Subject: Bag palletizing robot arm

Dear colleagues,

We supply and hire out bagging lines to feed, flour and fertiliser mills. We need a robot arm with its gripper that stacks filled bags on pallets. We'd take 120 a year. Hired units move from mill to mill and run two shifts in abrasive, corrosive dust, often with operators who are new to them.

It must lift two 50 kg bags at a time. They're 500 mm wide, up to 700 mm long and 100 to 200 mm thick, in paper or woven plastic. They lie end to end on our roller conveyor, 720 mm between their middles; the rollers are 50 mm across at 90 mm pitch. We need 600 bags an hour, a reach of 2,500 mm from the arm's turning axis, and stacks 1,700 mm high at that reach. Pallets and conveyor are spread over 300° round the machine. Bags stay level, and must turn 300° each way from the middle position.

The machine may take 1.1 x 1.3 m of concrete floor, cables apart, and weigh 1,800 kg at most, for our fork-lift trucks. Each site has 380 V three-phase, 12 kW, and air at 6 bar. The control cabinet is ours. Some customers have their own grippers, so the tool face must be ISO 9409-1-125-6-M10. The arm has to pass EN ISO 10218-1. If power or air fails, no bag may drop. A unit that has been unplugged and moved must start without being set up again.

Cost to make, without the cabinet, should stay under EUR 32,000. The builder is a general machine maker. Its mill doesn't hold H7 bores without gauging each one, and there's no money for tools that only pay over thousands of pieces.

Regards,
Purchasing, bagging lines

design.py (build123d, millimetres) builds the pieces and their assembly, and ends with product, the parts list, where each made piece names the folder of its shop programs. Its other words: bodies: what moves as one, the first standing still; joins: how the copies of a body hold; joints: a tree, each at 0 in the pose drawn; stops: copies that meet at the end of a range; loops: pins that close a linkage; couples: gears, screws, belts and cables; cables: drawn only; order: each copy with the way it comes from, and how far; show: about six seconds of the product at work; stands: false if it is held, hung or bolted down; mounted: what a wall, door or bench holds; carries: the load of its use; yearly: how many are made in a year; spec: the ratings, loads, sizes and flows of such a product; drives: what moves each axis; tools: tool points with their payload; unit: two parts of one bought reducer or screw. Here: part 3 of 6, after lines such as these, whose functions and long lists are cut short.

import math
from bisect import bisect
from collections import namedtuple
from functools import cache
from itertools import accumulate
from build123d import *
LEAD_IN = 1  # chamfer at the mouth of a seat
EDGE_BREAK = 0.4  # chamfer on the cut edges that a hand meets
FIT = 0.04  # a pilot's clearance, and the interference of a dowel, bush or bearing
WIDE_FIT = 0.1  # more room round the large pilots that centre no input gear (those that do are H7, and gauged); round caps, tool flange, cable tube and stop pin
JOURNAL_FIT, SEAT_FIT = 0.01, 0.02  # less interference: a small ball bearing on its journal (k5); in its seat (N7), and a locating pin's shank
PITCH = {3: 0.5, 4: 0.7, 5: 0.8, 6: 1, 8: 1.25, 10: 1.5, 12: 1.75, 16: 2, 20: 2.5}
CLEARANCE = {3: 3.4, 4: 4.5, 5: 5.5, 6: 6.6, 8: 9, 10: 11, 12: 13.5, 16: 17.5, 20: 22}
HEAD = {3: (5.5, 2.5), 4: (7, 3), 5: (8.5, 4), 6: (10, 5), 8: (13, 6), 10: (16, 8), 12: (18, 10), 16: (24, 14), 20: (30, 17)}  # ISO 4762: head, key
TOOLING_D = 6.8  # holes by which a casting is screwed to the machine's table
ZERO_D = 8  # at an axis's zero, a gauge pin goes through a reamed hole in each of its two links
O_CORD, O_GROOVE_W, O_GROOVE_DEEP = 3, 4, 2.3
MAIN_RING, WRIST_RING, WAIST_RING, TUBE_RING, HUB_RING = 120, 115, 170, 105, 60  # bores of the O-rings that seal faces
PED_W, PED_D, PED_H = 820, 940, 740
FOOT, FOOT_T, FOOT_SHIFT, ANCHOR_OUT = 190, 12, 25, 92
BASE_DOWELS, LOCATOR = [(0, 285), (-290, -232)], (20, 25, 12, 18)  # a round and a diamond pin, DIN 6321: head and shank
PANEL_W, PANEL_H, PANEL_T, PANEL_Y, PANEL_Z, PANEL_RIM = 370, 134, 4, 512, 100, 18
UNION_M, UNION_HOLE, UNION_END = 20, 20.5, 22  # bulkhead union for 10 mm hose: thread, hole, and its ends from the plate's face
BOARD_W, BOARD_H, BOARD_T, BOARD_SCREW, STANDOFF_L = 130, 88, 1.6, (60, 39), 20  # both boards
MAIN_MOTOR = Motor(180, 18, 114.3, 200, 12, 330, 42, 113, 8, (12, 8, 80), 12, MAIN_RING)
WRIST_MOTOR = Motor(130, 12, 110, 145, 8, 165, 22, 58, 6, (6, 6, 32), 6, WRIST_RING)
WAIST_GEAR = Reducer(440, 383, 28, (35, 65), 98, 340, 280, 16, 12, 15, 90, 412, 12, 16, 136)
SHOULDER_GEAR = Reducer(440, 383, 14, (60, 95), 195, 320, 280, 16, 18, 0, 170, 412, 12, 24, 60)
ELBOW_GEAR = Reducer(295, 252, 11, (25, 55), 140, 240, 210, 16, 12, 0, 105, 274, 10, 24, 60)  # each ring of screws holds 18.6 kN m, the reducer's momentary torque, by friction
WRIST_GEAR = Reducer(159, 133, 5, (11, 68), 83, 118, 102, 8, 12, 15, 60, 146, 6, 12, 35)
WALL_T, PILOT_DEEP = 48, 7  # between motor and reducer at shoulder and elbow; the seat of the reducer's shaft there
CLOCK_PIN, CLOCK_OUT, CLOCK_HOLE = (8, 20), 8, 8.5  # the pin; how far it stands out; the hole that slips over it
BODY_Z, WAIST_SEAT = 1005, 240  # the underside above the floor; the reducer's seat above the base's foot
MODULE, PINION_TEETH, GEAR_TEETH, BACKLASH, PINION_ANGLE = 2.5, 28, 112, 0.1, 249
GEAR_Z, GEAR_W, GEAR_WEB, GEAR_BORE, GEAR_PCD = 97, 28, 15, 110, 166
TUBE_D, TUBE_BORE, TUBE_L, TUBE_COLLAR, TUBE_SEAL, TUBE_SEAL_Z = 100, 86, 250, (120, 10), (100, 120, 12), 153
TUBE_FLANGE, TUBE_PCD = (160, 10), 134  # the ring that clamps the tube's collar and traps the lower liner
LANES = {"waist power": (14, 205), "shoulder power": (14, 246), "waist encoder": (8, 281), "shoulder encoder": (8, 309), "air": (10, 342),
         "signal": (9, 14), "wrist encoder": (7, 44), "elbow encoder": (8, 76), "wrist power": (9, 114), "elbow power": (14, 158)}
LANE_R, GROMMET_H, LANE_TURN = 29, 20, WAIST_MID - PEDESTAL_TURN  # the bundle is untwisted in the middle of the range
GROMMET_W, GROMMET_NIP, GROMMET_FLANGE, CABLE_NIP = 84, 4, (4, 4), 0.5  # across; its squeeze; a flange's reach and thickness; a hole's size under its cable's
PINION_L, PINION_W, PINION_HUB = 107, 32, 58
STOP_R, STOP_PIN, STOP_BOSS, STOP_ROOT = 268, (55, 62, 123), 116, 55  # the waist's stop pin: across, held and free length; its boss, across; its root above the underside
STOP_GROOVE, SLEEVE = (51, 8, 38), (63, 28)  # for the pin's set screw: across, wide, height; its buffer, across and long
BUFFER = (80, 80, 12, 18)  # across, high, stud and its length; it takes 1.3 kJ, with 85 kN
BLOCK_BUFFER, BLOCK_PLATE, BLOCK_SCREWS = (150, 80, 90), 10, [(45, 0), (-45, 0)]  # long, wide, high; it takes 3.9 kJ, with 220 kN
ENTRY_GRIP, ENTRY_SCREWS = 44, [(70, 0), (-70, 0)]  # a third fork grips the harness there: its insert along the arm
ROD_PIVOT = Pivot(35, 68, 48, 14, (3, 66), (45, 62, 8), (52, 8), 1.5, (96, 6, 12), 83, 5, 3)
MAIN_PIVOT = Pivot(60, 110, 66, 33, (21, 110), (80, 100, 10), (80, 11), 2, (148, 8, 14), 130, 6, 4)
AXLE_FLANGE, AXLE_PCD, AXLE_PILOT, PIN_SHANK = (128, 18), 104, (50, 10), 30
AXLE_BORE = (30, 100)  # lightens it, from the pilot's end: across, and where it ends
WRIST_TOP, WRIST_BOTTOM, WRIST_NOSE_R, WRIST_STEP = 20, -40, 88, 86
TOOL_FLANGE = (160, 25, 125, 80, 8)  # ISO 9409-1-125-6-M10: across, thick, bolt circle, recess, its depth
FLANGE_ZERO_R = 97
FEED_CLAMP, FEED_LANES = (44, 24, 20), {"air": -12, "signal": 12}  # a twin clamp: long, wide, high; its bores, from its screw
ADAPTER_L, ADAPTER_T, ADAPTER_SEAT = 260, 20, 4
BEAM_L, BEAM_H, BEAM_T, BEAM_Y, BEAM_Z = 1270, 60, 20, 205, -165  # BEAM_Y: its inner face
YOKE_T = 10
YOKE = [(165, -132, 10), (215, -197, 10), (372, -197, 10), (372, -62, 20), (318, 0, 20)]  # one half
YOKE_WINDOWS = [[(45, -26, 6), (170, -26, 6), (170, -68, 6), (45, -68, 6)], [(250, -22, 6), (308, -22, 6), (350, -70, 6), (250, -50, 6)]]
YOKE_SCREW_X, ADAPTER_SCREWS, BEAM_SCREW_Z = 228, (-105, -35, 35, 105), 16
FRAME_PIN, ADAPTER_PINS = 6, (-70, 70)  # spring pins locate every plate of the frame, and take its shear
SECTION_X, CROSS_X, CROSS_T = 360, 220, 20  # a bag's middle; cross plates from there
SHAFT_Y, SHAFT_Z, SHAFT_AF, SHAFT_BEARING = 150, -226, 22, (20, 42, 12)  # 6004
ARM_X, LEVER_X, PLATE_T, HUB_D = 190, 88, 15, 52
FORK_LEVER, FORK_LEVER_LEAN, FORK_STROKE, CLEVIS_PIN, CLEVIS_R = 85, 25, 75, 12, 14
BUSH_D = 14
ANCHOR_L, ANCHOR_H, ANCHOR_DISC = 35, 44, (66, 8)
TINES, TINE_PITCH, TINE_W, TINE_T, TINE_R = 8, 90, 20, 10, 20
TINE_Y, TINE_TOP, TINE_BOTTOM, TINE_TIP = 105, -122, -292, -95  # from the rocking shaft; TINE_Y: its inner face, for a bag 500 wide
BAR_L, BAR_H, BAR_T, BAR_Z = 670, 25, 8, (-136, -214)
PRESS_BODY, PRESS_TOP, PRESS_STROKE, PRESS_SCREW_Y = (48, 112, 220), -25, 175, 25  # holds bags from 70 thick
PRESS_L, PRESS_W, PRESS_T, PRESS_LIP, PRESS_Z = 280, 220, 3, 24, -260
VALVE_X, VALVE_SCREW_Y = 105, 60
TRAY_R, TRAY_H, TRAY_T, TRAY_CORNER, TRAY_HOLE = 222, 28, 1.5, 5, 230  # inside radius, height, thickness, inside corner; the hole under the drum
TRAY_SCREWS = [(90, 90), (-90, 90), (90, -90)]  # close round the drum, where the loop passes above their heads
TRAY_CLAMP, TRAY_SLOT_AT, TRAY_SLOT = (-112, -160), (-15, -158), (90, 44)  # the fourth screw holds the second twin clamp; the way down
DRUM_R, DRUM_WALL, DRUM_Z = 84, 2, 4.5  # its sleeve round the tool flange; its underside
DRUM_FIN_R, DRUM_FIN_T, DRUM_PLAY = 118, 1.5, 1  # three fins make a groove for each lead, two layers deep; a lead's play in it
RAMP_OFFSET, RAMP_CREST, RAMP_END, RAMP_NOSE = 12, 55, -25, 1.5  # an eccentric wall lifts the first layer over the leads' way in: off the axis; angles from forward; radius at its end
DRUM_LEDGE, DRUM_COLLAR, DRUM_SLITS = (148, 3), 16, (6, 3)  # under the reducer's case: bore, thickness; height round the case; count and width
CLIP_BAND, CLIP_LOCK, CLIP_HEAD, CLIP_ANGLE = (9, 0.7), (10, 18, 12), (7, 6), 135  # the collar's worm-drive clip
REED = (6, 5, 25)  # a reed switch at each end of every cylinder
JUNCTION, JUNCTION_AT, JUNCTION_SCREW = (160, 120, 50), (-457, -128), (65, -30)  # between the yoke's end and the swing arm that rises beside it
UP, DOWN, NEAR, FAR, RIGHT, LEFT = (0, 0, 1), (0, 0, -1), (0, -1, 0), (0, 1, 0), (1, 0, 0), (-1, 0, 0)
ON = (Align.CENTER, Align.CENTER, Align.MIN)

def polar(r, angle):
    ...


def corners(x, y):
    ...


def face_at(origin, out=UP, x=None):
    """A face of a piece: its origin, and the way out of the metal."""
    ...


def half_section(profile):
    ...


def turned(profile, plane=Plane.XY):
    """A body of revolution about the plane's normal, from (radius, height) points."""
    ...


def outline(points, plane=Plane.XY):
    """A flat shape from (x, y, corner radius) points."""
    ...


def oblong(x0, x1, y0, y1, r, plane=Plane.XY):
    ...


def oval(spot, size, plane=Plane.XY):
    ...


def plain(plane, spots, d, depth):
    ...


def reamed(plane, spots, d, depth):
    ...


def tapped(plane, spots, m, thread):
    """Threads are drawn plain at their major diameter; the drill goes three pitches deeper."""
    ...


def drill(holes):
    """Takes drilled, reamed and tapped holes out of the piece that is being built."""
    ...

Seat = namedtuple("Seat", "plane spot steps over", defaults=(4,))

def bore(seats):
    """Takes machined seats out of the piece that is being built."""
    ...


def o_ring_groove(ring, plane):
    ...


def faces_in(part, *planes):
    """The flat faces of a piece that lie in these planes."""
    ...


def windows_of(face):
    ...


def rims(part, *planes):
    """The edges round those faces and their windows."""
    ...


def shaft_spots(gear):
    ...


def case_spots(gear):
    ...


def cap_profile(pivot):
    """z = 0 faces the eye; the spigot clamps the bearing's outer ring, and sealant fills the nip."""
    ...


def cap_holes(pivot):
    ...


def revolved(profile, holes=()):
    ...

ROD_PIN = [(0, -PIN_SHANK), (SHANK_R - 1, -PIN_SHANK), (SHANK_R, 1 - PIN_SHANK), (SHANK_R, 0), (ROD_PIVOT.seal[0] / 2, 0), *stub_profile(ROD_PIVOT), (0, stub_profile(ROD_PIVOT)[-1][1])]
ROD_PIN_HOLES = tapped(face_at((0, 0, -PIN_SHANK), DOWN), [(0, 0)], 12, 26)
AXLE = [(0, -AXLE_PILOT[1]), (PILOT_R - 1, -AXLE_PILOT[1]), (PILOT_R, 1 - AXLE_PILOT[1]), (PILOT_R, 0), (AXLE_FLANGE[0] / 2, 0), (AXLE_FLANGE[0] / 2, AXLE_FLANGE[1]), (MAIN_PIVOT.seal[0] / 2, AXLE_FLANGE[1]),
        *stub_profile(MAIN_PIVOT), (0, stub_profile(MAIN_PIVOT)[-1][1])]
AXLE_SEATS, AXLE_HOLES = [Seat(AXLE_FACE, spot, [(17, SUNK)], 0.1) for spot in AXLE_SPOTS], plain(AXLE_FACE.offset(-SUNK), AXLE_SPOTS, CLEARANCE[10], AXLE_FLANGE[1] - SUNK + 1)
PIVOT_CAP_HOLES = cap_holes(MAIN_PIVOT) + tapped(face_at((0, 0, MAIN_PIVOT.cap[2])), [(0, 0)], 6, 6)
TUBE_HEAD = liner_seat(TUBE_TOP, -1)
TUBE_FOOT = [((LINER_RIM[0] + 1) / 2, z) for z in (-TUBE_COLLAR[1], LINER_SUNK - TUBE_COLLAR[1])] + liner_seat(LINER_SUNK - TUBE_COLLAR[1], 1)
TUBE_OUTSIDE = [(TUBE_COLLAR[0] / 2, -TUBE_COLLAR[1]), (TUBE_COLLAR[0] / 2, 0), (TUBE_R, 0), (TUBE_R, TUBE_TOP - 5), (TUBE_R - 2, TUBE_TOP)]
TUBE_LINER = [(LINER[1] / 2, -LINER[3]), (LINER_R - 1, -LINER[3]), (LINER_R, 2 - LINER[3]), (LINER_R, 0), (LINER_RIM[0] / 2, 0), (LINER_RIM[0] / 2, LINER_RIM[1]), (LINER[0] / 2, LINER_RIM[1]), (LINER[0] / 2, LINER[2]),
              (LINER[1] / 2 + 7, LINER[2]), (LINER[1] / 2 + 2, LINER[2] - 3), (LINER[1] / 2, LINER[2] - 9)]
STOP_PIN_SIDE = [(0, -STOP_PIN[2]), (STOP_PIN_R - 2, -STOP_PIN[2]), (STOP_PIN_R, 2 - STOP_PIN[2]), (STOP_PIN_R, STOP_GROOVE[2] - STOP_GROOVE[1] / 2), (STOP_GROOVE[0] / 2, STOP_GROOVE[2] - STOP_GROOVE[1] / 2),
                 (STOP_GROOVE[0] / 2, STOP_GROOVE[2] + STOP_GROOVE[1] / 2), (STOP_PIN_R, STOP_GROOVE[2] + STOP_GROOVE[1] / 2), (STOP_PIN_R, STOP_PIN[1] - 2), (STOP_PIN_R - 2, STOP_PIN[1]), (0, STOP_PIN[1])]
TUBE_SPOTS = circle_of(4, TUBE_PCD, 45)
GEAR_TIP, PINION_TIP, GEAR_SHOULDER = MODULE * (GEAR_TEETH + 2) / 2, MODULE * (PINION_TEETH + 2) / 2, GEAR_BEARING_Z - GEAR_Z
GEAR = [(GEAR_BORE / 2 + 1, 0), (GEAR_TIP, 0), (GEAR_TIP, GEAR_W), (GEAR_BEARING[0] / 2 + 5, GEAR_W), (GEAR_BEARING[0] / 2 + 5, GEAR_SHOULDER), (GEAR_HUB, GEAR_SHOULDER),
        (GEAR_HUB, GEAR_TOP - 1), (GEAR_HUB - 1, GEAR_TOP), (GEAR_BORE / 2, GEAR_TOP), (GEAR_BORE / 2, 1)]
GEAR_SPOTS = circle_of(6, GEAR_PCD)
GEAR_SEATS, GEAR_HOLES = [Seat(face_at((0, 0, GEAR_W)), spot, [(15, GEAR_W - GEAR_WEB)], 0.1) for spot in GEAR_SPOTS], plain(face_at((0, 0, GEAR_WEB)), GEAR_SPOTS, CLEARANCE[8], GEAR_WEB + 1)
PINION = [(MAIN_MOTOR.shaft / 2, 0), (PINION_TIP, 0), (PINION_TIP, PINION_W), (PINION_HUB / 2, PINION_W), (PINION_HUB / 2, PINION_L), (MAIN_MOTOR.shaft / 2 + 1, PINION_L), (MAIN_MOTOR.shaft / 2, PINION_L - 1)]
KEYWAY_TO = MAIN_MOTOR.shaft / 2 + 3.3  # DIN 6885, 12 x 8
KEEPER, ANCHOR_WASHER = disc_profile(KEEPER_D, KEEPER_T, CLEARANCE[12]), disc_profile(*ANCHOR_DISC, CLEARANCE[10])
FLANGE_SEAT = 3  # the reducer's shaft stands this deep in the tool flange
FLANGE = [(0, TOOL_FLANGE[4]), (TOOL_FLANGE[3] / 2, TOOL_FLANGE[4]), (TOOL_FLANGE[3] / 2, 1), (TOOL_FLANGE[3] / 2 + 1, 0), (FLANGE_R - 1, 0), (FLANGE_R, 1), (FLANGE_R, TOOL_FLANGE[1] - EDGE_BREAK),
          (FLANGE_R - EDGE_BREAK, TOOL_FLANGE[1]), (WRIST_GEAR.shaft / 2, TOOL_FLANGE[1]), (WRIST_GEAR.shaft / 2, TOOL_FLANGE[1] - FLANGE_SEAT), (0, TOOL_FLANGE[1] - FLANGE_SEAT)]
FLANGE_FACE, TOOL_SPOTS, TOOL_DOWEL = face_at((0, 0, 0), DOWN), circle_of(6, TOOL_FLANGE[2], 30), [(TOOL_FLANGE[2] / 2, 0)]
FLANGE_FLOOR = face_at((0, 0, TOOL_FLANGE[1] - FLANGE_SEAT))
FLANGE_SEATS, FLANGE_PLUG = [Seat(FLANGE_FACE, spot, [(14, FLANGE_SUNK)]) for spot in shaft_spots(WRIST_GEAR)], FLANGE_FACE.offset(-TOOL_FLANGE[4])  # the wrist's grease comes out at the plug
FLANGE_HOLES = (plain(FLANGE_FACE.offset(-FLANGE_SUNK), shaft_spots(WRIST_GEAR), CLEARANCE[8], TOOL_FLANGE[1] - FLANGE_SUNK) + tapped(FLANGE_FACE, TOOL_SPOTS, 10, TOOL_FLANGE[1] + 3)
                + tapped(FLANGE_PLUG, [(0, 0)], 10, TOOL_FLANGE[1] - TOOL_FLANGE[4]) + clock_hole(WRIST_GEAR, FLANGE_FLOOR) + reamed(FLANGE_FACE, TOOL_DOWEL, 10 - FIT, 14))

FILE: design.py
def gear_outline(teeth):
    """Involute spur teeth, 20 degrees; a gap is centred on +x."""
    pitch = MODULE * teeth / 2
    base, tip, root = pitch * math.cos(math.radians(20)), pitch + MODULE, pitch - 1.25 * MODULE
    roll = lambda r: math.degrees(math.tan(a := math.acos(min(base / r, 1))) - a)
    half = lambda r: math.degrees((math.pi * MODULE / 2 - BACKLASH) / (2 * pitch)) + roll(pitch) - roll(r)
    foot = max(base, root + 0.25 * MODULE)
    edges = []
    for k in range(teeth):
        middle = 360 * (k + 0.5) / teeth
        sides = [[polar(r, middle + way * half(r)) for r in (foot, (foot + tip) / 2, tip)] for way in (-1, 1)]
        low = [polar(root, middle + way * (half(foot) + math.degrees(0.2 * MODULE / root))) for way in (-1, 1)]
        after = polar(root, middle + 360 / teeth - half(foot) - math.degrees(0.2 * MODULE / root))
        edges += [Edge.make_line(low[0], sides[0][0]), Edge.make_three_point_arc(*sides[0]), Edge.make_line(sides[0][2], sides[1][2]),
                  Edge.make_three_point_arc(*sides[1][::-1]), Edge.make_line(sides[1][0], low[1]), Edge.make_line(low[1], after)]
    return Face(Wire(edges))


@cache
def make_centre_gear():
    with BuildPart() as gear:
        revolve(half_section([(min(r, GEAR_TIP - 10), z) for r, z in GEAR]), Axis.Z)
        with BuildSketch():
            add(gear_outline(GEAR_TEETH))
            Circle(GEAR_TIP - 12, mode=Mode.SUBTRACT)
        extrude(amount=GEAR_W)
        bore(GEAR_SEATS)
        drill(GEAR_HOLES)
    return gear.part


@cache
def make_waist_pinion():
    with BuildPart() as pinion:
        revolve(half_section([(min(r, PINION_HUB / 2), z) for r, z in PINION if (r, z) != (PINION_TIP, PINION_W)]), Axis.Z)
        with BuildSketch():
            add(gear_outline(PINION_TEETH))
            Circle(PINION_HUB / 2 - 2, mode=Mode.SUBTRACT)
        extrude(amount=PINION_W)
        extrude(oblong(0, KEYWAY_TO, -MAIN_MOTOR.key[0] / 2, MAIN_MOTOR.key[0] / 2, 0), PINION_L, mode=Mode.SUBTRACT)
    return pinion.part


@cache
def make_cable_tube():
    return revolved(TUBE_OUTSIDE + TUBE_HEAD + TUBE_FOOT[::-1])


@cache
def make_tube_liner():
    """The harness slides on its flared mouth, and never on steel."""
    return revolved(TUBE_LINER)


@cache
def make_stop_pin():
    """Meets the base's lug just beyond each end of the waist's range. Two bags at full reach and speed bring 6.8 kJ, which bends it by 40 degrees; it would leave the lug at 10 kJ. It is then changed."""
    return revolved(STOP_PIN_SIDE)


@cache
def tube_flange_sketch():
    with BuildSketch() as flat:
        Circle(TUBE_FLANGE[0] / 2)
        Circle(TUBE_D / 2, mode=Mode.SUBTRACT)
        with Locations(*TUBE_SPOTS):
            Circle(CLEARANCE[8] / 2, mode=Mode.SUBTRACT)
    return flat.sketch


@cache
def make_tube_flange():
    with BuildPart() as ring:
        extrude(tube_flange_sketch(), TUBE_FLANGE[1])
    return ring.part


@cache
def make_keeper_washer():
    return revolved(KEEPER)


@cache
def make_rod_pin():
    return revolved(ROD_PIN, ROD_PIN_HOLES)


@cache
def make_rod_cap():
    return revolved(cap_profile(ROD_PIVOT), cap_holes(ROD_PIVOT))


@cache
def make_pivot_cap():
    return revolved(cap_profile(MAIN_PIVOT), PIVOT_CAP_HOLES)


@cache
def make_pivot_axle():
    with BuildPart() as axle:
        revolve(half_section(AXLE), Axis.Z)
        add(turned(ring_profile(0, AXLE_BORE[0], -AXLE_PILOT[1], AXLE_BORE[1])), mode=Mode.SUBTRACT)
        bore(AXLE_SEATS)
        drill(AXLE_HOLES)
    return axle.part


@cache
def make_tool_flange():
    with BuildPart() as flange:
        revolve(half_section(FLANGE), Axis.Z)
        bore(FLANGE_SEATS)
        o_ring_groove(HUB_RING, FLANGE_FLOOR)
        drill(FLANGE_HOLES)
    return flange.part


@cache
def make_anchor_washer():
    return revolved(ANCHOR_WASHER)


# ================================================================ gripper: plates lie in xy as they are cut, with y upward
BEAM_OUT = BEAM_Y + BEAM_T
ADAPTER_FACE = face_at((0, 0, ADAPTER_T))
ADAPTER_BORE = Seat(ADAPTER_FACE, (0, 0), [(TOOL_FLANGE[0] + WIDE_FIT, ADAPTER_SEAT)])
VALVE_SPOTS = [(s * VALVE_X, y) for s in (1, -1) for y in (VALVE_SCREW_Y, -VALVE_SCREW_Y)]
TRAY_SPOTS, TRAY_FLOOR = [*TRAY_SCREWS, TRAY_CLAMP], face_at((0, 0, TRAY_T))
TRAY_HOLES = plain(TRAY_FLOOR, TRAY_SPOTS, CLEARANCE[6], TRAY_T + 1)
# from the drum's underside: the floor of each groove, the top of the last fin, and the face that meets the reducer's case
*DRUM_FLOORS, DRUM_H = accumulate((LANES[name][0] + DRUM_PLAY + DRUM_FIN_T for name in FEED_LANES), initial=DRUM_FIN_T)
DRUM_GROOVES, DRUM_SEAT = dict(zip(FEED_LANES, DRUM_FLOORS)), TOOL_FLANGE[1] - FLANGE_SEAT + WRIST_GEAR.flange[0] - ADAPTER_SEAT - DRUM_Z
DRUM_BORE, RAMP_R, RAMP_CENTRE = 2 * (DRUM_R - DRUM_WALL), DRUM_R + RAMP_OFFSET, polar(RAMP_OFFSET, RAMP_CREST)
ADAPTER_HOLES = (plain(ADAPTER_FACE.offset(-ADAPTER_SEAT), TOOL_SPOTS, CLEARANCE[10], ADAPTER_T) + reamed(ADAPTER_FACE.offset(-ADAPTER_SEAT), TOOL_DOWEL, 10, ADAPTER_T) + tapped(ADAPTER_FACE, VALVE_SPOTS + TRAY_SPOTS, 6, ADAPTER_T + 2)
                 + [h for s, out in ((1, FAR), (-1, NEAR)) for h in tapped(face_at((0, s * BEAM_OUT, ADAPTER_T / 2), out), [(x, 0) for x in ADAPTER_SCREWS], 8, 22)]
                 + [h for s, out in ((1, FAR), (-1, NEAR)) for h in plain(face_at((0, s * BEAM_OUT, ADAPTER_T / 2), out), [(x, 0) for x in ADAPTER_PINS], FRAME_PIN, 22)]
                 + plain(ADAPTER_FACE.offset(-ADAPTER_SEAT), [(0, 0)], 20, ADAPTER_T) + reamed(ADAPTER_FACE, [(0, FLANGE_ZERO_R)], ZERO_D, ADAPTER_T + 4))
CROSS_STATIONS = [s * (SECTION_X + u) for s in (1, -1) for u in (CROSS_X, -CROSS_X)]
BRIDGE_X = SECTION_X - PRESS_BODY[0] / 2 - CROSS_T / 2
ANCHOR_STATIONS = [SECTION_X + LEVER_X, LEVER_X - SECTION_X]  # on the near beam
pairs = lambda xs, z=0: [(x, z + v) for x in xs for v in (BEAM_SCREW_Z, -BEAM_SCREW_Z)]
JUNCTION_SPOTS = [(JUNCTION_AT[0] + s * JUNCTION_SCREW[0], JUNCTION_AT[1] + JUNCTION_SCREW[1] - BEAM_Z) for s in (1, -1)]
BEAM_FACE = face_at((0, 0, BEAM_T))
BEAM_HOLES = (plain(BEAM_FACE, pairs([*CROSS_STATIONS, BRIDGE_X, -BRIDGE_X]), CLEARANCE[8], BEAM_T + 1) + plain(BEAM_FACE, [(x, 0) for x in ANCHOR_STATIONS], CLEARANCE[10], BEAM_T + 1)
              + tapped(BEAM_FACE, pairs([YOKE_SCREW_X, -YOKE_SCREW_X]), 8, BEAM_T + 3) + tapped(BEAM_FACE, JUNCTION_SPOTS, 5, BEAM_T + 2)
              + plain(BEAM_FACE, [(x, 0) for x in (*CROSS_STATIONS, BRIDGE_X, -BRIDGE_X)], FRAME_PIN, BEAM_T + 1))
YOKE_FACE, YOKE_BACK = face_at((0, 0, YOKE_T)), face_at((0, 0, 0), DOWN)
YOKE_HOLES = (plain(YOKE_FACE, [(x, -ADAPTER_T / 2) for x in ADAPTER_SCREWS], CLEARANCE[8], YOKE_T + 1)
              + plain(YOKE_FACE, [*((x, -ADAPTER_T / 2) for x in ADAPTER_PINS), (BRIDGE_X, BEAM_Z), (-BRIDGE_X, BEAM_Z)], FRAME_PIN, YOKE_T + 1))
CROSS_FACE, CROSS_BACK, CROSS_SHAFT = face_at((0, 0, CROSS_T)), face_at((0, 0, 0), DOWN), SHAFT_Z - BEAM_Z
CROSS_SEATS = [Seat(CROSS_FACE, (y, CROSS_SHAFT), [(SHAFT_BEARING[1] - SEAT_FIT, SHAFT_BEARING[2])]) for y in (SHAFT_Y, -SHAFT_Y)]
CROSS_TOOLING = [(60, 0), (-60, 0)]
END_FACES = [face_at((s * BEAM_Y, 0, CROSS_T / 2), out) for s, out in ((1, RIGHT), (-1, LEFT))]
END_HOLES = [h for end in END_FACES for h in tapped(end, [(BEAM_SCREW_Z, 0), (-BEAM_SCREW_Z, 0)], 8, 22) + plain(end, [(0, 0)], FRAME_PIN, 12)]
PRESS_SPOTS = corners(PRESS_SCREW_Y, BEAM_SCREW_Z)
BRIDGE_BACK, PRESS_SUNK = face_at((0, 0, 0), DOWN), 7  # the heads are sunk, clear of the fork cylinder
BRIDGE_SEATS = [Seat(BRIDGE_BACK, spot, [(11, PRESS_SUNK)]) for spot in PRESS_SPOTS]
BRIDGE_HOLES = END_HOLES + plain(CROSS_FACE, PRESS_SPOTS, CLEARANCE[6], CROSS_T + 1)
SHAFT_L = 2 * CROSS_X - CROSS_T - 0.2  # between its shoulders
JOURNAL_R = (SHAFT_BEARING[0] + JOURNAL_FIT) / 2
HEX_AF = SHAFT_AF + 0.1
ARM_OUT = TINE_Y + TINE_T + BAR_T
SWING_ARM = [(-HUB_D / 2, HUB_D / 2, HUB_D / 2 - 1), (-HUB_D / 2, -14, 25), (40, -78, 30), (ARM_OUT, -78, 12), (ARM_OUT, BAR_Z[1] - 18, 3), (ARM_OUT + 24, BAR_Z[1] - 18, 12),
             (ARM_OUT + 32, -52, 30), (74, -52, 25), (HUB_D / 2, -10, 20), (HUB_D / 2, HUB_D / 2, HUB_D / 2 - 1)]  # passes over a bag 200 thick, and under the beam when the fork is open
SET_SCREW_HOLE = tapped(face_at((0, HUB_D / 2, PLATE_T / 2), FAR), [(0, 0)], 6, (HUB_D - HEX_AF) / 2 + 2)
SWING_ARM_HOLES = SET_SCREW_HOLE + tapped(face_at((ARM_OUT, 0, PLATE_T / 2), LEFT), [(z, 0) for z in BAR_Z], 6, 15)
LEVER_PIN = polar(FORK_LEVER, 90 - FORK_LEVER_LEAN)
LEVER_HOLES = tapped(face_at((0, -HUB_D / 2, PLATE_T / 2), NEAR), [(0, 0)], 6, (HUB_D - HEX_AF) / 2 + 2) + reamed(face_at((0, 0, PLATE_T)), [LEVER_PIN], BUSH_D, PLATE_T + 4)
ANCHOR_HOLES = tapped(face_at((0, 0, PLATE_T / 2), LEFT), [(0, 0)], 10, 18) + reamed(face_at((0, 0, PLATE_T)), [(ANCHOR_L, 0)], BUSH_D, PLATE_T + 4)
BAR_HOLES = plain(face_at((0, 0, BAR_T)), [(ARM_X, 0), (-ARM_X, 0)], CLEARANCE[6], BAR_T + 1)
PRESS_PLATE_SPOTS = corners(12, 22)


@cache
def adapter_sketch(stock=0):
    """stock: what the two edges that meet the yokes have for milling."""
    with BuildSketch() as flat:
        Rectangle(ADAPTER_L, 2 * (BEAM_OUT + stock))
        for s in (1, -1):
            add(oblong(-85, 85, s * 110, s * 180, 20), mode=Mode.SUBTRACT)  # hoses and cable pass here
    return flat.sketch


@cache
def make_adapter_plate():
    with BuildPart() as plate:
        extrude(adapter_sketch(), ADAPTER_T)
        bore([ADAPTER_BORE])
        drill(ADAPTER_HOLES)
    return plate.part


@cache
def make_hose_tray():
    """Keeps the slack of hose and cable out of the frame, through a whole turn each way."""
    r, t = TRAY_R, TRAY_T
    with BuildPart() as tray:
        revolve(outline([(TRAY_HOLE / 2, 0, 0), (r + t, 0, TRAY_CORNER + t), (r + t, TRAY_H, 0), (r, TRAY_H, 0), (r, t, TRAY_CORNER), (TRAY_HOLE / 2, t, 0)], Plane.XZ), Axis.Z)
        extrude(oval(TRAY_SLOT_AT, TRAY_SLOT), t, mode=Mode.SUBTRACT)
        chamfer(tray.edges().group_by(Axis.Z)[-1] + windows_of(*faces_in(tray.part, TRAY_FLOOR))[0].edges(), EDGE_BREAK)
        drill(TRAY_HOLES)
    return tray.part


@cache
def make_hose_drum():
    """Stands still with the wrist, and keeps the inner wrap of hose and cable off the turning flange and tray.
    The leads come down behind the ramp and leave at its end, clockwise; after one turn the ramp lays each on its own first layer."""
    bore_r, case_r, top, ledge = DRUM_BORE / 2, WRIST_GEAR.od / 2, DRUM_SEAT + DRUM_COLLAR, DRUM_SEAT - DRUM_LEDGE[1]
    with BuildPart() as drum:
        with BuildSketch() as core:
            with Locations(RAMP_CENTRE):
                Circle(RAMP_R)
            Polygon((0, 0), polar(2 * RAMP_R, RAMP_CREST - 180), polar(2 * RAMP_R, RAMP_END), align=None, mode=Mode.SUBTRACT)
            Circle(DRUM_R)
            fillet(core.vertices().sort_by_distance(polar(RAMP_R, RAMP_END))[0], RAMP_NOSE)
        extrude(amount=DRUM_H)
        with BuildSketch(*[Plane.XY.offset(z) for z in (*DRUM_FLOORS, DRUM_H)]):
            Circle(DRUM_FIN_R)
        extrude(amount=-DRUM_FIN_T)
        Cylinder(bore_r, DRUM_H, align=ON, mode=Mode.SUBTRACT)
        with BuildSketch(Plane.XY.offset(DRUM_FIN_T)):  # the way in, for the leads and the flange's gauge pin
            with Locations(RAMP_CENTRE):
                Circle(RAMP_R - DRUM_WALL)
            Circle(DRUM_R, mode=Mode.SUBTRACT)
            Rectangle(2 * DRUM_FIN_R, DRUM_FIN_R, RAMP_END, align=(Align.CENTER, Align.MIN), mode=Mode.INTERSECT)
        extrude(amount=DRUM_H, mode=Mode.SUBTRACT)
        with Locations((0, FLANGE_ZERO_R)):
            Cylinder(ZERO_D / 2 + DRUM_PLAY, DRUM_FIN_T, align=ON, mode=Mode.SUBTRACT)
        revolve(half_section([(DRUM_LEDGE[0] / 2, ledge), (bore_r, ledge), (bore_r, top), (case_r + LEAD_IN, top), (case_r, top - LEAD_IN), (case_r, DRUM_SEAT), (DRUM_LEDGE[0] / 2, DRUM_SEAT)]), Axis.Z)
        with Locations(*[(*spot, ledge) for spot in case_spots(WRIST_GEAR)]):  # the heads of the case's screws clock the ledge
            Cylinder((HEAD[WRIST_GEAR.case_m][0] + DRUM_PLAY) / 2, DRUM_LEDGE[1], align=ON, mode=Mode.SUBTRACT)
        with BuildSketch(Plane.XY.offset(DRUM_H)):
            with PolarLocations(case_r, DRUM_SLITS[0]):
                Rectangle(4 * DRUM_WALL, DRUM_SLITS[1])
        extrude(amount=DRUM_COLLAR, mode=Mode.SUBTRACT)
    return drum.part


@cache
def yoke_sketch():
    other = lambda points: [(-x, z, r) for x, z, r in points[::-1]]
    with BuildSketch() as flat:
        add(outline(YOKE + other(YOKE)))
        add([outline(w) for window in YOKE_WINDOWS for w in (window, other(window))], mode=Mode.SUBTRACT)
        with Locations(*pairs([YOKE_SCREW_X, -YOKE_SCREW_X, BRIDGE_X, -BRIDGE_X], BEAM_Z)):
            Circle(CLEARANCE[8] / 2, mode=Mode.SUBTRACT)
        with Locations((ANCHOR_STATIONS[1], BEAM_Z)):
            Circle(CLEARANCE[10] / 2, mode=Mode.SUBTRACT)
    return flat.sketch


@cache
def make_yoke():
    with BuildPart() as plate:
        extrude(yoke_sketch(), YOKE_T)
        chamfer(rims(plate.part, YOKE_FACE, YOKE_BACK), EDGE_BREAK)
        drill(YOKE_HOLES)
    return plate.part


def flat_bar(length, high, thick, holes, seats=(), free_ends=False):
    with BuildPart() as bar:
        Box(length, high, thick, align=ON)
        if free_ends:
            chamfer(bar.edges().filter_by(Axis.Y), EDGE_BREAK)
        bore(seats)
        drill(holes)
    return bar.part


@cache
def make_beam():
    return flat_bar(BEAM_L, BEAM_H, BEAM_T, BEAM_HOLES, free_ends=True)


@cache
def make_press_bridge():
    return flat_bar(2 * BEAM_Y, BEAM_H, CROSS_T, BRIDGE_HOLES, BRIDGE_SEATS)


@cache
def make_tine_bar():
    return flat_bar(BAR_L, BAR_H, BAR_T, BAR_HOLES)


@cache
def cross_plate_sketch(stock=0):
    """stock: what the two ends have for milling."""
    land = BEAM_Y - 4
    half = [(SHAFT_Y - 62, -BEAM_H / 2, 20), (SHAFT_Y - 30, CROSS_SHAFT - 34, 30), (SHAFT_Y + 30, CROSS_SHAFT - 34, 30), (land, -BEAM_H / 2, 3), (BEAM_Y + stock, -BEAM_H / 2, 0), (BEAM_Y + stock, BEAM_H / 2, 0)]
    with BuildSketch() as flat:
        add(outline(half + [(-y, z, r) for y, z, r in half[::-1]]))
        with Locations(*[seat.spot for seat in CROSS_SEATS]):
            Circle(SHAFT_BEARING[1] / 2 - 3, mode=Mode.SUBTRACT)
    return flat.sketch


@cache
def make_cross_plate():
    with BuildPart() as plate:
        extrude(cross_plate_sketch(), CROSS_T)
        chamfer(rims(plate.part, CROSS_FACE, CROSS_BACK), EDGE_BREAK)
        bore(CROSS_SEATS)
        drill(END_HOLES + plain(CROSS_FACE, CROSS_TOOLING, TOOLING_D, CROSS_T + 1))
    return plate.part


@cache
def make_rocking_shaft():
    """Hexagon bar, turned round at both ends for its bearings."""
    r, end = JOURNAL_R, SHAFT_L / 2 + SHAFT_BEARING[2] + 2
    with BuildPart() as shaft:
        with BuildSketch():
            RegularPolygon(SHAFT_AF / 2, 6, major_radius=False)
        extrude(amount=SHAFT_L / 2, both=True)
        revolve(half_section([(0, -end), (r - 1, -end), (r, 1 - end), (r, end - 1), (r - 1, end), (0, end)]), Axis.Z)
    return shaft.part


def on_hexagon(shape, holes):
    with BuildPart() as plate:
        with BuildSketch():
            add(shape)
            RegularPolygon(HEX_AF / 2, 6, major_radius=False, mode=Mode.SUBTRACT)
        extrude(amount=PLATE_T)
        drill(holes)
    return plate.part


@cache
def make_swing_arm():
    return on_hexagon(outline(SWING_ARM), SWING_ARM_HOLES)


@cache
def fork_lever_sketch():
    with BuildSketch() as flat:
        with Locations(Pos(LEVER_PIN[0] / 2, LEVER_PIN[1] / 2) * Rot(0, 0, -FORK_LEVER_LEAN)):
            Trapezoid(2 * CLEVIS_R + 12, FORK_LEVER, 90 - math.degrees(math.atan(8 / FORK_LEVER)))
        Circle(HUB_D / 2)
        with Locations(LEVER_PIN):
            Circle(CLEVIS_R)
    return flat.sketch


@cache
def make_fork_lever():
    return on_hexagon(fork_lever_sketch(), LEVER_HOLES)


def anchor_sketch():
    nose = ANCHOR_L + CLEVIS_R
    return outline([(0, -ANCHOR_H / 2, 2), (10, -ANCHOR_H / 2, 6), (nose, -CLEVIS_R + 3, CLEVIS_R - 1), (nose, CLEVIS_R - 3, CLEVIS_R - 1), (10, ANCHOR_H / 2, 6), (0, ANCHOR_H / 2, 2)])


@cache
def make_cylinder_anchor():
    with BuildPart() as anchor:
        extrude(anchor_sketch(), PLATE_T)
        drill(ANCHOR_HOLES)
    return anchor.part


@cache
def make_tine():
    """Flat bar with one bend, drawn about the rocking shaft."""
    out, floor = TINE_Y + TINE_T, TINE_BOTTOM + TINE_T
    side = [(TINE_Y, TINE_TOP, 0), (TINE_Y, floor, TINE_R - TINE_T / 2), (TINE_TIP, floor, 0), (TINE_TIP, TINE_BOTTOM, 0), (out, TINE_BOTTOM, TINE_R + TINE_T / 2), (out, TINE_TOP, 0)]
    with BuildPart() as tine:
        extrude(outline(side, Plane.YZ), TINE_W / 2, both=True)
    return tine.part


@cache
def make_press_plate():
    """Sheet with both long edges turned up; its underside lies on z = 0."""
    w, t = PRESS_W / 2, PRESS_T
    half = [(w, 0, 2 * t), (w, PRESS_LIP, 0), (w - t, PRESS_LIP, 0), (w - t, t, t)]
    with BuildPart() as plate:
        extrude(outline(half + [(-y, z, r) for y, z, r in half[::-1]], Plane.YZ), PRESS_L / 2, both=True)
        with Locations(*PRESS_PLATE_SPOTS):
            Cylinder(CLEARANCE[6] / 2, 3 * t, mode=Mode.SUBTRACT)
    return plate.part


# ================================================================ bought: standard parts
def ring_profile(inner, outer, low, high):
    return [(inner / 2, low), (outer / 2, low), (outer / 2, high), (inner / 2, high)]


@cache
def make_screw(m, length):
    """ISO 4762."""
    head, key = HEAD[m]
    with BuildPart() as screw:
        revolve(half_section([(0, -length), (m / 2 - 0.6, -length), (m / 2, 0.6 - length), (m / 2, 0), (head / 2, 0), (head / 2, 0.9 * m), (0.44 * head, m), (0, m)]), Axis.Z)
        with BuildSketch(Plane.XY.offset(m)):
            RegularPolygon(key / 2, 6, major_radius=False)
        extrude(amount=-0.55 * m, mode=Mode.SUBTRACT)
    return screw.part


@cache
def make_set_screw(m, length):
    """ISO 4026; also a taper grease plug."""
    with BuildPart() as screw:
        revolve(half_section([(0, -length), (0.35 * m, -length), (m / 2, 0.15 * m - length), (m / 2, 0), (0, 0)]), Axis.Z)
        with BuildSketch():
            RegularPolygon(m / 4, 6, major_radius=False)
        extrude(amount=-m / 2, mode=Mode.SUBTRACT)
    return screw.part


@cache
def make_dowel(d, length):
    return revolved([(0, 0), (d / 2 - 0.6, 0), (d / 2, 1), (d / 2, length - 1), (d / 2 - 0.6, length), (0, length)])


@cache
def make_locating_pin(diamond):
    """DIN 6321 B, or C with its head relieved along x; the head stands on z = 0."""
    r, high, shank, deep = (LOCATOR[0] - SEAT_FIT) / 2, LOCATOR[1], LOCATOR[2] / 2, LOCATOR[3]
    with BuildPart() as pin:
        revolve(half_section([(0, -deep), (shank - 0.6, -deep), (shank, 1 - deep), (shank, 0), (r, 0), (r, high - 6), (r - 1.5, high), (0, high)]), Axis.Z)
        for s in (1, -1) * diamond:
            extrude(outline([(s * x, y, 0) for x, y in ((0.75 * r, 0), (1, 1.1 * r), (2 * r, 1.1 * r), (2 * r, -1.1 * r), (1, -1.1 * r))]), high, mode=Mode.SUBTRACT)
    return pin.part


@cache
def make_spring_pin(length):
    """ISO 8752, as driven in; it runs down from z = 0."""
    r, wall = FRAME_PIN / 2, 1.2
    with BuildPart() as pin:
        revolve(half_section([(r - wall, -length), (r - 0.6, -length), (r, 1.3 - length), (r, -1.3), (r - 0.6, 0), (r - wall, 0)]), Axis.Z)
        with Locations((0, -r, -length / 2)):
            Box(0.7, 2 * r, length, mode=Mode.SUBTRACT)
    return pin.part


CLEVIS_CHEEK, CLEVIS_SLOT = 9, PLATE_T + 1  # the slot takes anchor or lever at the thickest that their plate is rolled
CLEVIS_HALF = CLEVIS_CHEEK + CLEVIS_SLOT / 2


@cache
def make_shoulder_screw():
    """ISO 7379, 12 x 25, M10."""
    r, shoulder = CLEVIS_PIN / 2 - 0.02, CLEVIS_CHEEK + CLEVIS_SLOT
    with BuildPart() as screw:
        revolve(half_section([(0, -shoulder - 16), (5, -shoulder - 16), (5, -shoulder), (r, -shoulder), (r, 0), (9, 0), (9, 9), (0, 9)]), Axis.Z)
        with BuildSketch(Plane.XY.offset(9)):
            RegularPolygon(3, 6, major_radius=False)
        extrude(amount=-4, mode=Mode.SUBTRACT)
    return screw.part


@cache
def make_clevis_bush():
    return revolved(ring_profile(CLEVIS_PIN, BUSH_D + FIT, 0, PLATE_T))


@cache
def make_button_screw():
    """ISO 7380, M6 x 12: its round head doesn't tear a sack."""
    with BuildPart() as screw:
        revolve(half_section([(0, -12), (2.4, -12), (3, -11.4), (3, 0), (5.25, 0), (5.25, 0.5), (4.7, 1.3), (3.6, 2.5), (2.4, 3.3), (0, 3.3)]), Axis.Z)
        with BuildSketch(Plane.XY.offset(3.3)):
            RegularPolygon(2, 6, major_radius=False)
        extrude(amount=-2, mode=Mode.SUBTRACT)
    return screw.part


def hexagon_on(profile, across, low, high):
    with BuildPart() as part:
        with BuildSketch(Plane.XY.offset(low)):
            RegularPolygon(across / 2, 6, major_radius=False)
            if profile[0][0]:
                Circle(profile[0][0], mode=Mode.SUBTRACT)
        extrude(amount=high - low)
        revolve(half_section(profile), Axis.Z)
    return part.part


@cache
def make_floor_anchor():
    """Stud, washer and nut of a bonded anchor M16; what lies in the floor is left off."""
    return hexagon_on([(0, -FOOT_T), (8, -FOOT_T), (8, 0), (15, 0), (15, 3), (8, 3), (8, 26), (0, 26)], 24, 3, 17)


@cache
def make_standoff():
    with BuildPart() as post:
        add(hexagon_on([(0, -PANEL_T), (1.5, -PANEL_T), (1.5, 1), (0, 1)], 5.5, 0, STANDOFF_L))
        with Locations((0, 0, STANDOFF_L - 7)):
            Cylinder(1.5, 7, align=ON, mode=Mode.SUBTRACT)
    return post.part


@cache
def make_grease_nipple():
    return hexagon_on([(0, -4), (3, -4), (3, 1), (2.2, 4), (2.2, 7), (3.2, 8.5), (2, 11), (0, 11)], 7, 0, 3)


@cache
def make_air_inlet():
    """Bulkhead union with a collet in each end."""
    r, end, deep = UNION_M / 2, UNION_END, 16
    return hexagon_on([(3.75, deep - end), (5, deep - end), (5, -end), (8, -end), (8, 3 - end), (r, 3 - end), (r, end - 3), (8, end - 3), (8, end), (5, end), (5, end - deep), (3.75, end - deep)], 24, 0, 6)


@cache
def make_bulkhead_nut(high):
    return hexagon_on(ring_profile(UNION_M, 23, 0, high), 24, 0, high)


WRIST_SOCKET_H, WRIST_PLUG_H = 20, 62


@cache
def make_wrist_socket():
    """Circular connector M23, for a hole in a wall."""
    return hexagon_on([(0, -UNION_END), (7, -UNION_END), (7, -12), (UNION_M / 2, -12), (UNION_M / 2, 2), (11.5, 2), (11.5, WRIST_SOCKET_H), (0, WRIST_SOCKET_H)], 25, 0, 5)


@cache
def make_wrist_plug():
    return revolved([(0, WRIST_SOCKET_H), (11.5, WRIST_SOCKET_H), (11.5, 8), (13, 8), (13, 28), (11, 30), (11, WRIST_PLUG_H - 10), (8, WRIST_PLUG_H), (0, WRIST_PLUG_H)])


@cache
def make_block_buffer():
    """Polyurethane block, bonded to a steel plate; its screws lie in wells."""
    with BuildPart() as block:
        extrude(oblong(-BLOCK_BUFFER[0] / 2, BLOCK_BUFFER[0] / 2, -BLOCK_BUFFER[1] / 2, BLOCK_BUFFER[1] / 2, 6), BLOCK_BUFFER[2])
        chamfer(block.faces().sort_by(Axis.Z)[-1].edges(), 4)
        with Locations(*BLOCK_SCREWS):
            Cylinder(CLEARANCE[10] / 2, BLOCK_PLATE, align=ON, mode=Mode.SUBTRACT)
        with Locations(*[(*spot, BLOCK_PLATE) for spot in BLOCK_SCREWS]):
            Cylinder(9, BLOCK_BUFFER[2], align=ON, mode=Mode.SUBTRACT)
    return block.part


@cache
def make_buffer():
    """Polyurethane stop on a steel plate with a stud."""
    r, h, stud, deep = BUFFER[0] / 2, BUFFER[1], BUFFER[2] / 2, BUFFER[3]
    return revolved([(0, -deep), (stud, -deep), (stud, 0), (r, 0), (r, h - 6), (r - 6, h), (0, h)])

@cache
def make_stop_sleeve():
    """Softens a slow touch of the stop pin; it is bonded to it."""
    return revolved(ring_profile(STOP_PIN[0], SLEEVE[0], 0, SLEEVE[1]))


def fork_insert(deep):
    """It is drawn free, and so stands into fork and bar; a flange lies on each of their faces."""
    x, y, (reach, thick) = (GROMMET_W + GROMMET_NIP) / 2, (deep + GROMMET_NIP) / 2, GROMMET_FLANGE
    with BuildPart() as insert:
        extrude(oblong(-x, x, -y, y, 6), GROMMET_H)
        for z in (-thick, GROMMET_H):
            extrude(oblong(-x - reach, x + reach, -y - reach, y + reach, 10, Plane.XY.offset(z)), thick)
    return insert.part


@cache
def make_harness_clamp():
    """Split rubber insert that grips every cable."""
    with BuildPart() as insert:
        add(fork_insert(GROMMET_W))
        for d, angle in LANES.values():
            with Locations(polar(LANE_R, angle)):
                Cylinder((d - CABLE_NIP) / 2, 4 * GROMMET_H, mode=Mode.SUBTRACT)
    return insert.part


@cache
def make_o_ring(bore_d):
    with BuildPart() as ring:
        Torus((bore_d + O_CORD) / 2, O_CORD / 2)
    return ring.part


@cache
def make_window_cover(size):
    """Blind grommet, which keeps dust and fingers out of a core's window."""
    with BuildPart() as cover:
        extrude(oval((0, 0), (size[0] + 4.2, size[1] + 4.2)), 6)
    return cover.part


ARM_LANES = {"elbow power": -27, "elbow encoder": -14, "air": -3, "wrist power": 9, "wrist encoder": 19, "signal": 29}  # across the lower arm
ENTRY_SLANT = 25


def entry_lane(name):
    """In the middle of the insert; its z points out of the arm."""
    du, dv = polar(1, ENTRY_SLANT)
    return face_at((ARM_LANES[name], 0, GROMMET_H / 2), (0, -dv, du))


@cache
def make_entry_grommet():
    """Split rubber insert that grips the cables where they slant into the lower arm."""
    with BuildPart() as insert:
        add(fork_insert(ENTRY_GRIP))
        for name in ARM_LANES:
            add(turned(ring_profile(0, LANES[name][0] - CABLE_NIP, -1.2 * GROMMET_H, 1.2 * GROMMET_H), entry_lane(name)), mode=Mode.SUBTRACT)
    return insert.part


@cache
def make_beacon_grommet():
    return revolved([(2.5, 2), (8, 2), (8, 0), (6.2, 0), (6.2, -10), (5, -12), (2.5, -12)])


def feed_lane(name):
    return face_at((FEED_LANES[name], 0, FEED_CLAMP[2] / 2), FAR)


@cache
def make_feed_clamp():
    """Twin clamp for the gripper's hose and cable, which run along y; its screw draws its halves together."""
    with BuildPart() as clamp:
        Box(*FEED_CLAMP, align=ON)
        Cylinder(CLEARANCE[6] / 2, FEED_CLAMP[2], align=ON, mode=Mode.SUBTRACT)
        for name in FEED_LANES:
            add(turned(ring_profile(0, LANES[name][0], -FEED_CLAMP[1], FEED_CLAMP[1]), feed_lane(name)), mode=Mode.SUBTRACT)
    return clamp.part


@cache
def make_drum_clip():
    """DIN 3017 A, drawn tight, with its middle on z = 0; it shuts the drum's slit collar on the reducer's case."""
    (wide, thick), r = CLIP_BAND, DRUM_BORE / 2
    with BuildPart() as clip:
        revolve(half_section(ring_profile(2 * r, 2 * (r + thick), -wide / 2, wide / 2)), Axis.Z)
        with Locations((r + thick / 2, 0)):
            Box(*CLIP_LOCK, align=(Align.MIN, Align.CENTER, Align.CENTER))
        with BuildSketch(face_at((r + thick + CLIP_LOCK[0] / 2, -CLIP_LOCK[1] / 2, 0), NEAR)):
            RegularPolygon(CLIP_HEAD[0] / 2, 6, major_radius=False)
        extrude(amount=CLIP_HEAD[1])
    return clip.part


LUG_T, LUG_L, LUG_R, TOOTHED_T = 1.5, 22, 3.5, 0.7


@cache
def make_toothed_washer():
    """DIN 6797 A for M6, pressed flat."""
    with BuildPart() as washer:
        with BuildSketch():
            Circle(5.5)
            Circle(3.2, mode=Mode.SUBTRACT)
            with PolarLocations(5.5, 8):
                Rectangle(2.2, 1.4, mode=Mode.SUBTRACT)
        extrude(amount=TOOTHED_T)
    return washer.part


@cache
def make_earth_lug():
    """Ring terminal; its barrel points along +x."""
    with BuildPart() as lug:
        extrude(oblong(-6, LUG_L - 8, -6, 6, 5), LUG_T)
        add(turned(ring_profile(0, 2 * LUG_R, 9, LUG_L), face_at((0, 0, LUG_R + 0.5), RIGHT)))
        Cylinder(CLEARANCE[6] / 2, 6, mode=Mode.SUBTRACT)
    return lug.part


@cache
def make_seal(size):
    """Rotary shaft seal, its back on z = 0; lip and rim are drawn free, so they press."""
    r, out, w = size[0] / 2 - 0.3, size[1] / 2 + 0.1, size[2]
    return revolved([(r + 1.5, 0), (out, 0), (out, w), (out - 1.5, w), (out - 1.5, 2), (r + 3, 2), (r + 3, w - 1), (r + 1, w - 1), (r, 0.7 * w), (r + 1.5, 0.4 * w)])


def race(bore_d, od, width, outer):
    """One ring of a sealed ball bearing; the inner one carries the balls."""
    r, out = bore_d / 2, od / 2
    a, b, c = r + 0.3 * (out - r), r + 0.7 * (out - r), r + 0.82 * (out - r)
    if outer:
        return revolved([(b, 0), (out, 0), (out, width), (b, width), (b, 0.7 * width), (c, 0.6 * width), (c, 0.4 * width), (b, 0.3 * width)])
    return revolved([(r, 0), (a, 0), (a, 1), (b - 0.03, 1), (b - 0.03, 0.3 * width), (c - 0.03, 0.4 * width), (c - 0.03, 0.6 * width), (b - 0.03, 0.7 * width), (b - 0.03, width - 1), (a, width - 1), (a, width), (r, width)])


@cache
def make_ball_bearing(size, outer):
    return race(*size, outer)


@cache
def make_shaft_bearing(outer):
    """6004; the outer ring carries balls and seals."""
    r, out, w = SHAFT_BEARING[0] / 2, SHAFT_BEARING[1] / 2, SHAFT_BEARING[2]
    land, lip = r + 3.5, out - 3.5
    return revolved([(land + 0.05, 0.3), (lip, 0.3), (lip, 0), (out, 0), (out, w), (lip, w), (lip, w - 0.3), (land + 0.05, w - 0.3)] if outer else ring_profile(2 * r, 2 * land, 0, w))


@cache
def make_taper_bearing(pivot, outer):
    """Double-row taper roller bearing, back to back; the cones carry the rollers."""
    r, out, w = pivot.bore / 2, pivot.od / 2, pivot.width
    wide, narrow, rib = out - 0.2 * (out - r), out - 0.42 * (out - r), r + 0.4 * (out - r)
    if outer:
        return revolved([(wide, 0), (out, 0), (out, w), (wide, w), (wide, w - 3), (narrow, w / 2 + 3), (narrow, w / 2 - 3), (wide, 3)])
    row = [(r, 0), (rib, 0), (rib, 3), (wide - 0.04, 3), (narrow - 0.04, w / 2 - 3), (rib - 2, w / 2 - 3)]
    return revolved(row + [(x, w - z) for x, z in row[::-1]])


@cache
def make_locknut(pivot):
    """KM slotted nut with a locking ring."""
    (across, high), r = pivot.nut, pivot.bore / 2
    with BuildPart() as nut:
        revolve(half_section([(r, 0), (across / 2 - 3, 0), (across / 2, 3), (across / 2, high), (r, high)]), Axis.Z)
        with PolarLocations(across / 2, 4):
            Box(5, 6, high, align=ON, mode=Mode.SUBTRACT)
    return nut.part


@cache
def make_key(motor):
    """DIN 6885 A: long along z, its foot on x = 0."""
    w, h, length = motor.key
    with BuildPart() as key:
        extrude(oval((0, 0), (w - 0.02, length), Plane.YZ), h)
    return key.part


# ================================================================ bought: servo motors, flange face on z = 0, shaft toward -z
def motor_stations(motor):
    """Bore radius, and z of the stator's ends, the rear wall and the body's end."""
    return 0.42 * motor.flange, 0.13 * motor.length, 0.58 * motor.length, 0.63 * motor.length, 0.86 * motor.length


def key_place(motor):
    return Pos(motor.shaft / 2 - 0.6 * motor.key[1], 0, motor.key[2] / 2 + 6 - motor.shaft_l)


def plug_ends(motor):
    """Where the power and the encoder cable enter their plugs, from +x."""
    _, _, coil, _, end = motor_stations(motor)
    return [(0.42 * motor.flange, -0.62 * motor.flange, 0.66 * motor.length), (0.32 * motor.flange, -0.42 * motor.flange, (end + motor.length) / 2)]


@cache
def make_motor_housing(motor):
    r, _, _, wall, end = motor_stations(motor)
    f, journal, cap = motor.flange, motor.shaft / 2 + 4.03, 0.32 * motor.flange
    with BuildPart() as housing:
        with BuildSketch():
            RectangleRounded(f, f, 0.1 * f)
            with PolarLocations(motor.pcd / 2, 4, 45):
                Circle(CLEARANCE[motor.screw] / 2, mode=Mode.SUBTRACT)
        extrude(amount=motor.plate)
        with BuildSketch(Plane.XY.offset(motor.plate)):
            RegularPolygon(f / 2 - 2, 8, major_radius=False, rotation=22.5)
        extrude(amount=end - motor.plate)
        revolve(half_section([(0, -4), (motor.pilot / 2 - FIT / 2, -4), (motor.pilot / 2 - FIT / 2, 1), (cap, end), (cap, motor.length - 5), (cap - 5, motor.length), (0, motor.length)]), Axis.Z)
        revolve(half_section([(0, -5), (journal, -5), (journal, motor.plate + 4), (r, motor.plate + 4), (r, wall), (journal, wall), (journal, wall + 10), (r, wall + 10), (r, end - 6),
                              (cap - 4, end - 6), (cap - 4, motor.length - 6), (0, motor.length - 6)]), Axis.Z, mode=Mode.SUBTRACT)
    return housing.part


@cache
def make_motor_stator(motor):
    r, low, high, _, _ = motor_stations(motor)
    return revolved([(0.6 * r, low + 10), (0.66 * r, low), (0.9 * r, low), (r, low + 10), (r, high - 10), (0.9 * r, high), (0.66 * r, high), (0.6 * r, high - 10)])


@cache
def make_motor_rotor(motor):
    """Shaft, magnets, brake disc and encoder hub."""
    r, low, high, wall, end = motor_stations(motor)
    s, journal, m = motor.shaft / 2 - 0.005, motor.shaft / 2 + 4, motor.end_screw / 2
    with BuildPart() as rotor:
        revolve(half_section([(m, -motor.shaft_l), (s - 1, -motor.shaft_l), (s, 1 - motor.shaft_l), (s, -motor.collar), (journal, -motor.collar), (journal, motor.plate + 4.1), (journal + 5, motor.plate + 4.1), (journal + 5, low + 10),
                              (0.6 * r - 1, low + 10), (0.6 * r - 1, high - 10), (journal + 5, high - 10), (journal + 5, wall - 0.1), (journal, wall - 0.1), (journal, wall + 11), (0.8 * r, wall + 11), (0.8 * r, wall + 15),
                              (5, wall + 15), (5, end + 10), (0, end + 10), (0, 5 * m - motor.shaft_l), (m, 5 * m - motor.shaft_l)]), Axis.Z)
        extrude(oval((0, 0), (motor.key[0] - 0.04, motor.key[2] + 0.1), Plane.YZ).moved(key_place(motor)), motor.key[1], mode=Mode.SUBTRACT)
    return rotor.part


@cache
def make_motor_brake(motor):
    r, _, _, wall, end = motor_stations(motor)
    return revolved(ring_profile(24, 2 * r, wall + 15.3, end - 8))


@cache
def make_motor_encoder(motor):
    end, cap = motor_stations(motor)[-1], 0.32 * motor.flange - 4
    return revolved([(5.1, end), (cap, end), (cap, motor.length - 8), (0, motor.length - 8), (0, end + 11), (5.1, end + 11)])


@cache
def make_motor_plug(motor, which):
    """An angled circular plug on its socket: 0 for power and brake, 1 for the encoder."""
    x, y, z = plug_ends(motor)[which]
    r, foot = (0.1, 0.065)[which] * motor.flange, (2 - motor.flange / 2, -0.32 * motor.flange)[which]
    with BuildPart() as plug:
        add(turned([(0, 0), (r, 0), (r, foot - y + 0.8 * r), (0.7 * r, foot - y + r), (0, foot - y + r)], face_at((0, foot, z), NEAR)))
        add(turned([(0, 0), (0.8 * r, 0), (0.8 * r, x - 16), (0.92 * r, x - 16), (0.92 * r, x - 3), (0.6 * r, x), (0, x)], face_at((0, y, z), RIGHT)))
    return plug.part


def rotor_thread(motor):
    return [{"male": False, "d": motor.end_screw, "pitch": PITCH[motor.end_screw], "from": [0, 0, -motor.shaft_l], "to": [0, 0, 2.5 * motor.end_screw - motor.shaft_l]}]


# ================================================================ bought: reducers, shaft face on z = 0, body toward +z
def carrier_profile(gear, play):
    """The shaft between its two main bearings; play makes it the room in the case."""
    r, a, b, end = gear.shaft / 2 - FIT / 2 + play, 0.42 * gear.length, 0.68 * gear.length, gear.length - 9
    return [(r, -play), (r, a + play), (0.82 * r, a + play), (0.82 * r, b - play), (r - 4, b - play), (r - 4, end + play)]


def carrier_holes(gear):
    return tapped(face_at((0, 0, 0), DOWN), shaft_spots(gear), gear.shaft_m, 1.75 * gear.shaft_m) + plain(face_at((0, 0, 0), DOWN), [polar(gear.shaft_pcd / 2, -gear.pin)], CLOCK_HOLE, CLOCK_OUT + 2)


def input_profile(gear, motor, mouth):
    """The input gear, from its mouth on the motor's shaft to its far end."""
    way = 1 if mouth < 0 else -1
    floor, far = mouth + way * (motor.shaft_l - motor.collar + 2), gear.length if way > 0 else 4
    r, neck, head = gear.sleeve / 2, motor.shaft / 2 + 1, HEAD[motor.end_screw][0] / 2 + 2
    seat, hole = floor + way * INPUT_WEB[motor], CLEARANCE[motor.end_screw] / 2
    return [(motor.shaft / 2, mouth), (r - 1.5, mouth), (r, mouth + way * 3), (r, floor + way * 8), (neck, floor + way * 8), (neck, far), (head, far), (head, seat), (hole, seat), (hole, floor), (motor.shaft / 2, floor)]


INPUT_WEB = {MAIN_MOTOR: 20, WRIST_MOTOR: 10}
WRIST_SHAFT_FACE = WRIST_BOTTOM - WRIST_GEAR.flange[1]
INPUT_MOUTH = {SHOULDER_GEAR: MAIN_MOTOR.collar - WALL_T, ELBOW_GEAR: MAIN_MOTOR.collar - WALL_T, WRIST_GEAR: WRIST_TOP - WRIST_MOTOR.collar - WRIST_SHAFT_FACE}
SUN_TOP = BODY_Z + GEAR_Z - PED_H - WAIST_SEAT
SUN_HOLES = tapped(face_at((0, 0, SUN_TOP)), GEAR_SPOTS, 8, 16)


def case_ring(gear):
    """Bore and height of the O-ring on the case's pilot."""
    return gear.pilot - 5, gear.flange[1] + 6


@cache
def make_reducer_case(gear):
    pilot, (low, high), out = gear.pilot / 2 - FIT / 2, gear.flange, gear.od / 2
    slim = pilot - 8 if gear.length - high > 40 else pilot
    mouth, room = gear.sleeve / 2 + 1, carrier_profile(gear, 0.1)
    with BuildPart() as case:
        revolve(half_section([(room[0][0], gear.start), (pilot, gear.start), (pilot, low), (out, low), (out, high), (pilot, high), (pilot, min(high + 22, gear.length - 2)), (slim - 1, min(high + 24, gear.length)),
                              *[(slim - 1, gear.length)] * (high + 24 < gear.length), (mouth, gear.length), (mouth, room[-1][1]), *room[:0:-1]]), Axis.Z)
        z = case_ring(gear)[1]
        revolve(half_section(ring_profile(gear.pilot - 2 * O_GROOVE_DEEP, gear.pilot + 2, z - O_GROOVE_W / 2, z + O_GROOVE_W / 2)), Axis.Z, mode=Mode.SUBTRACT)
        if gear.length > 120:  # the far end closes round the input gear's neck
            revolve(half_section(ring_profile(MAIN_MOTOR.shaft + 4, 2 * mouth + 2, room[-1][1], gear.length)), Axis.Z)
        with Locations(*[(*spot, low) for spot in case_spots(gear)]):
            Cylinder(CLEARANCE[gear.case_m] / 2, high - low, align=ON, mode=Mode.SUBTRACT)
    return case.part


@cache
def make_reducer_shaft(gear):
    profile, hole = carrier_profile(gear, 0), gear.sleeve / 2 + 1
    return revolved([(hole, 0), *profile, (hole, profile[-1][1])], carrier_holes(gear))


@cache
def make_input_gear(gear, motor):
    profile = input_profile(gear, motor, INPUT_MOUTH[gear])
    with BuildPart() as pinion:
        revolve(half_section(profile), Axis.Z)
        extrude(oblong(0, motor.shaft / 2 + 0.4 * motor.key[1] + 0.3, -motor.key[0] / 2, motor.key[0] / 2, 0, Plane.XY.offset(profile[0][1])), profile[-1][1] - profile[0][1], mode=Mode.SUBTRACT)
    return pinion.part


@cache
def make_sun_sleeve():
    """The hollow reducer's input, with a flange for the centre gear."""
    r, inner, spigot, flange = WAIST_GEAR.sleeve / 2, TUBE_D / 2 + 2, (GEAR_BORE - FIT) / 2, GEAR_PCD / 2 + 12
    return revolved([(inner, 10), (r + 0.96, 10), (r + 0.96, WAIST_GEAR.length + 0.1), (flange, WAIST_GEAR.length + 0.1), (flange, SUN_TOP), (spigot, SUN_TOP), (spigot, SUN_TOP + 6), (inner, SUN_TOP + 6)], SUN_HOLES)


# ================================================================ bought: air cylinders, valves, plugs, boxes
ANCHOR_PIN, FORK_PIN = (ANCHOR_L - BEAM_Y, BEAM_Z), (SHAFT_Y + LEVER_PIN[0], SHAFT_Z + LEVER_PIN[1])
CYLINDER_L = math.dist(ANCHOR_PIN, FORK_PIN)  # pin to pin, rod out
CYLINDER = (63, 75, 22, 42, 30, 193)  # bore, cap, rear face, rear of the bore, piston, front face
CYLINDER_PORTS = (CYLINDER[2] + 15, CYLINDER[5] - 15)
FORK_REEDS = {end: face_at((0, CYLINDER[0] / 2 + 3, CYLINDER[2] + 44 + travel), FAR) for end, travel in (("open", 0), ("shut", FORK_STROKE))}


def reed_switch(plane):
    return extrude(oblong(-REED[0] / 2, REED[0] / 2, -REED[2] / 2, REED[2] / 2, 1, plane.offset(-1)), REED[1] + 1, mode=Mode.PRIVATE)


def clevis(z0, z1, pin, slot_to):
    """A fork about a pin along x: one cheek is bored, the other tapped."""
    with BuildPart() as fork:
        ends = [(z0, CLEVIS_R - 0.5 if z0 < pin < z0 + 20 else 0), (z1, CLEVIS_R - 0.5 if z1 - 20 < pin < z1 else 0)]
        extrude(outline([(-CLEVIS_R, *ends[0]), (CLEVIS_R, *ends[0]), (CLEVIS_R, *ends[1]), (-CLEVIS_R, *ends[1])], Plane.YZ), CLEVIS_HALF, both=True)
        with Locations((0, 0, pin)):
            Box(CLEVIS_SLOT, 40, 2 * abs(slot_to - pin), mode=Mode.SUBTRACT)
        add(turned([(0, -20), (5, -20), (5, 0), (CLEVIS_PIN / 2, 0), (CLEVIS_PIN / 2, 20), (0, 20)], face_at((0, 0, pin), LEFT)), mode=Mode.SUBTRACT)
    return fork.part
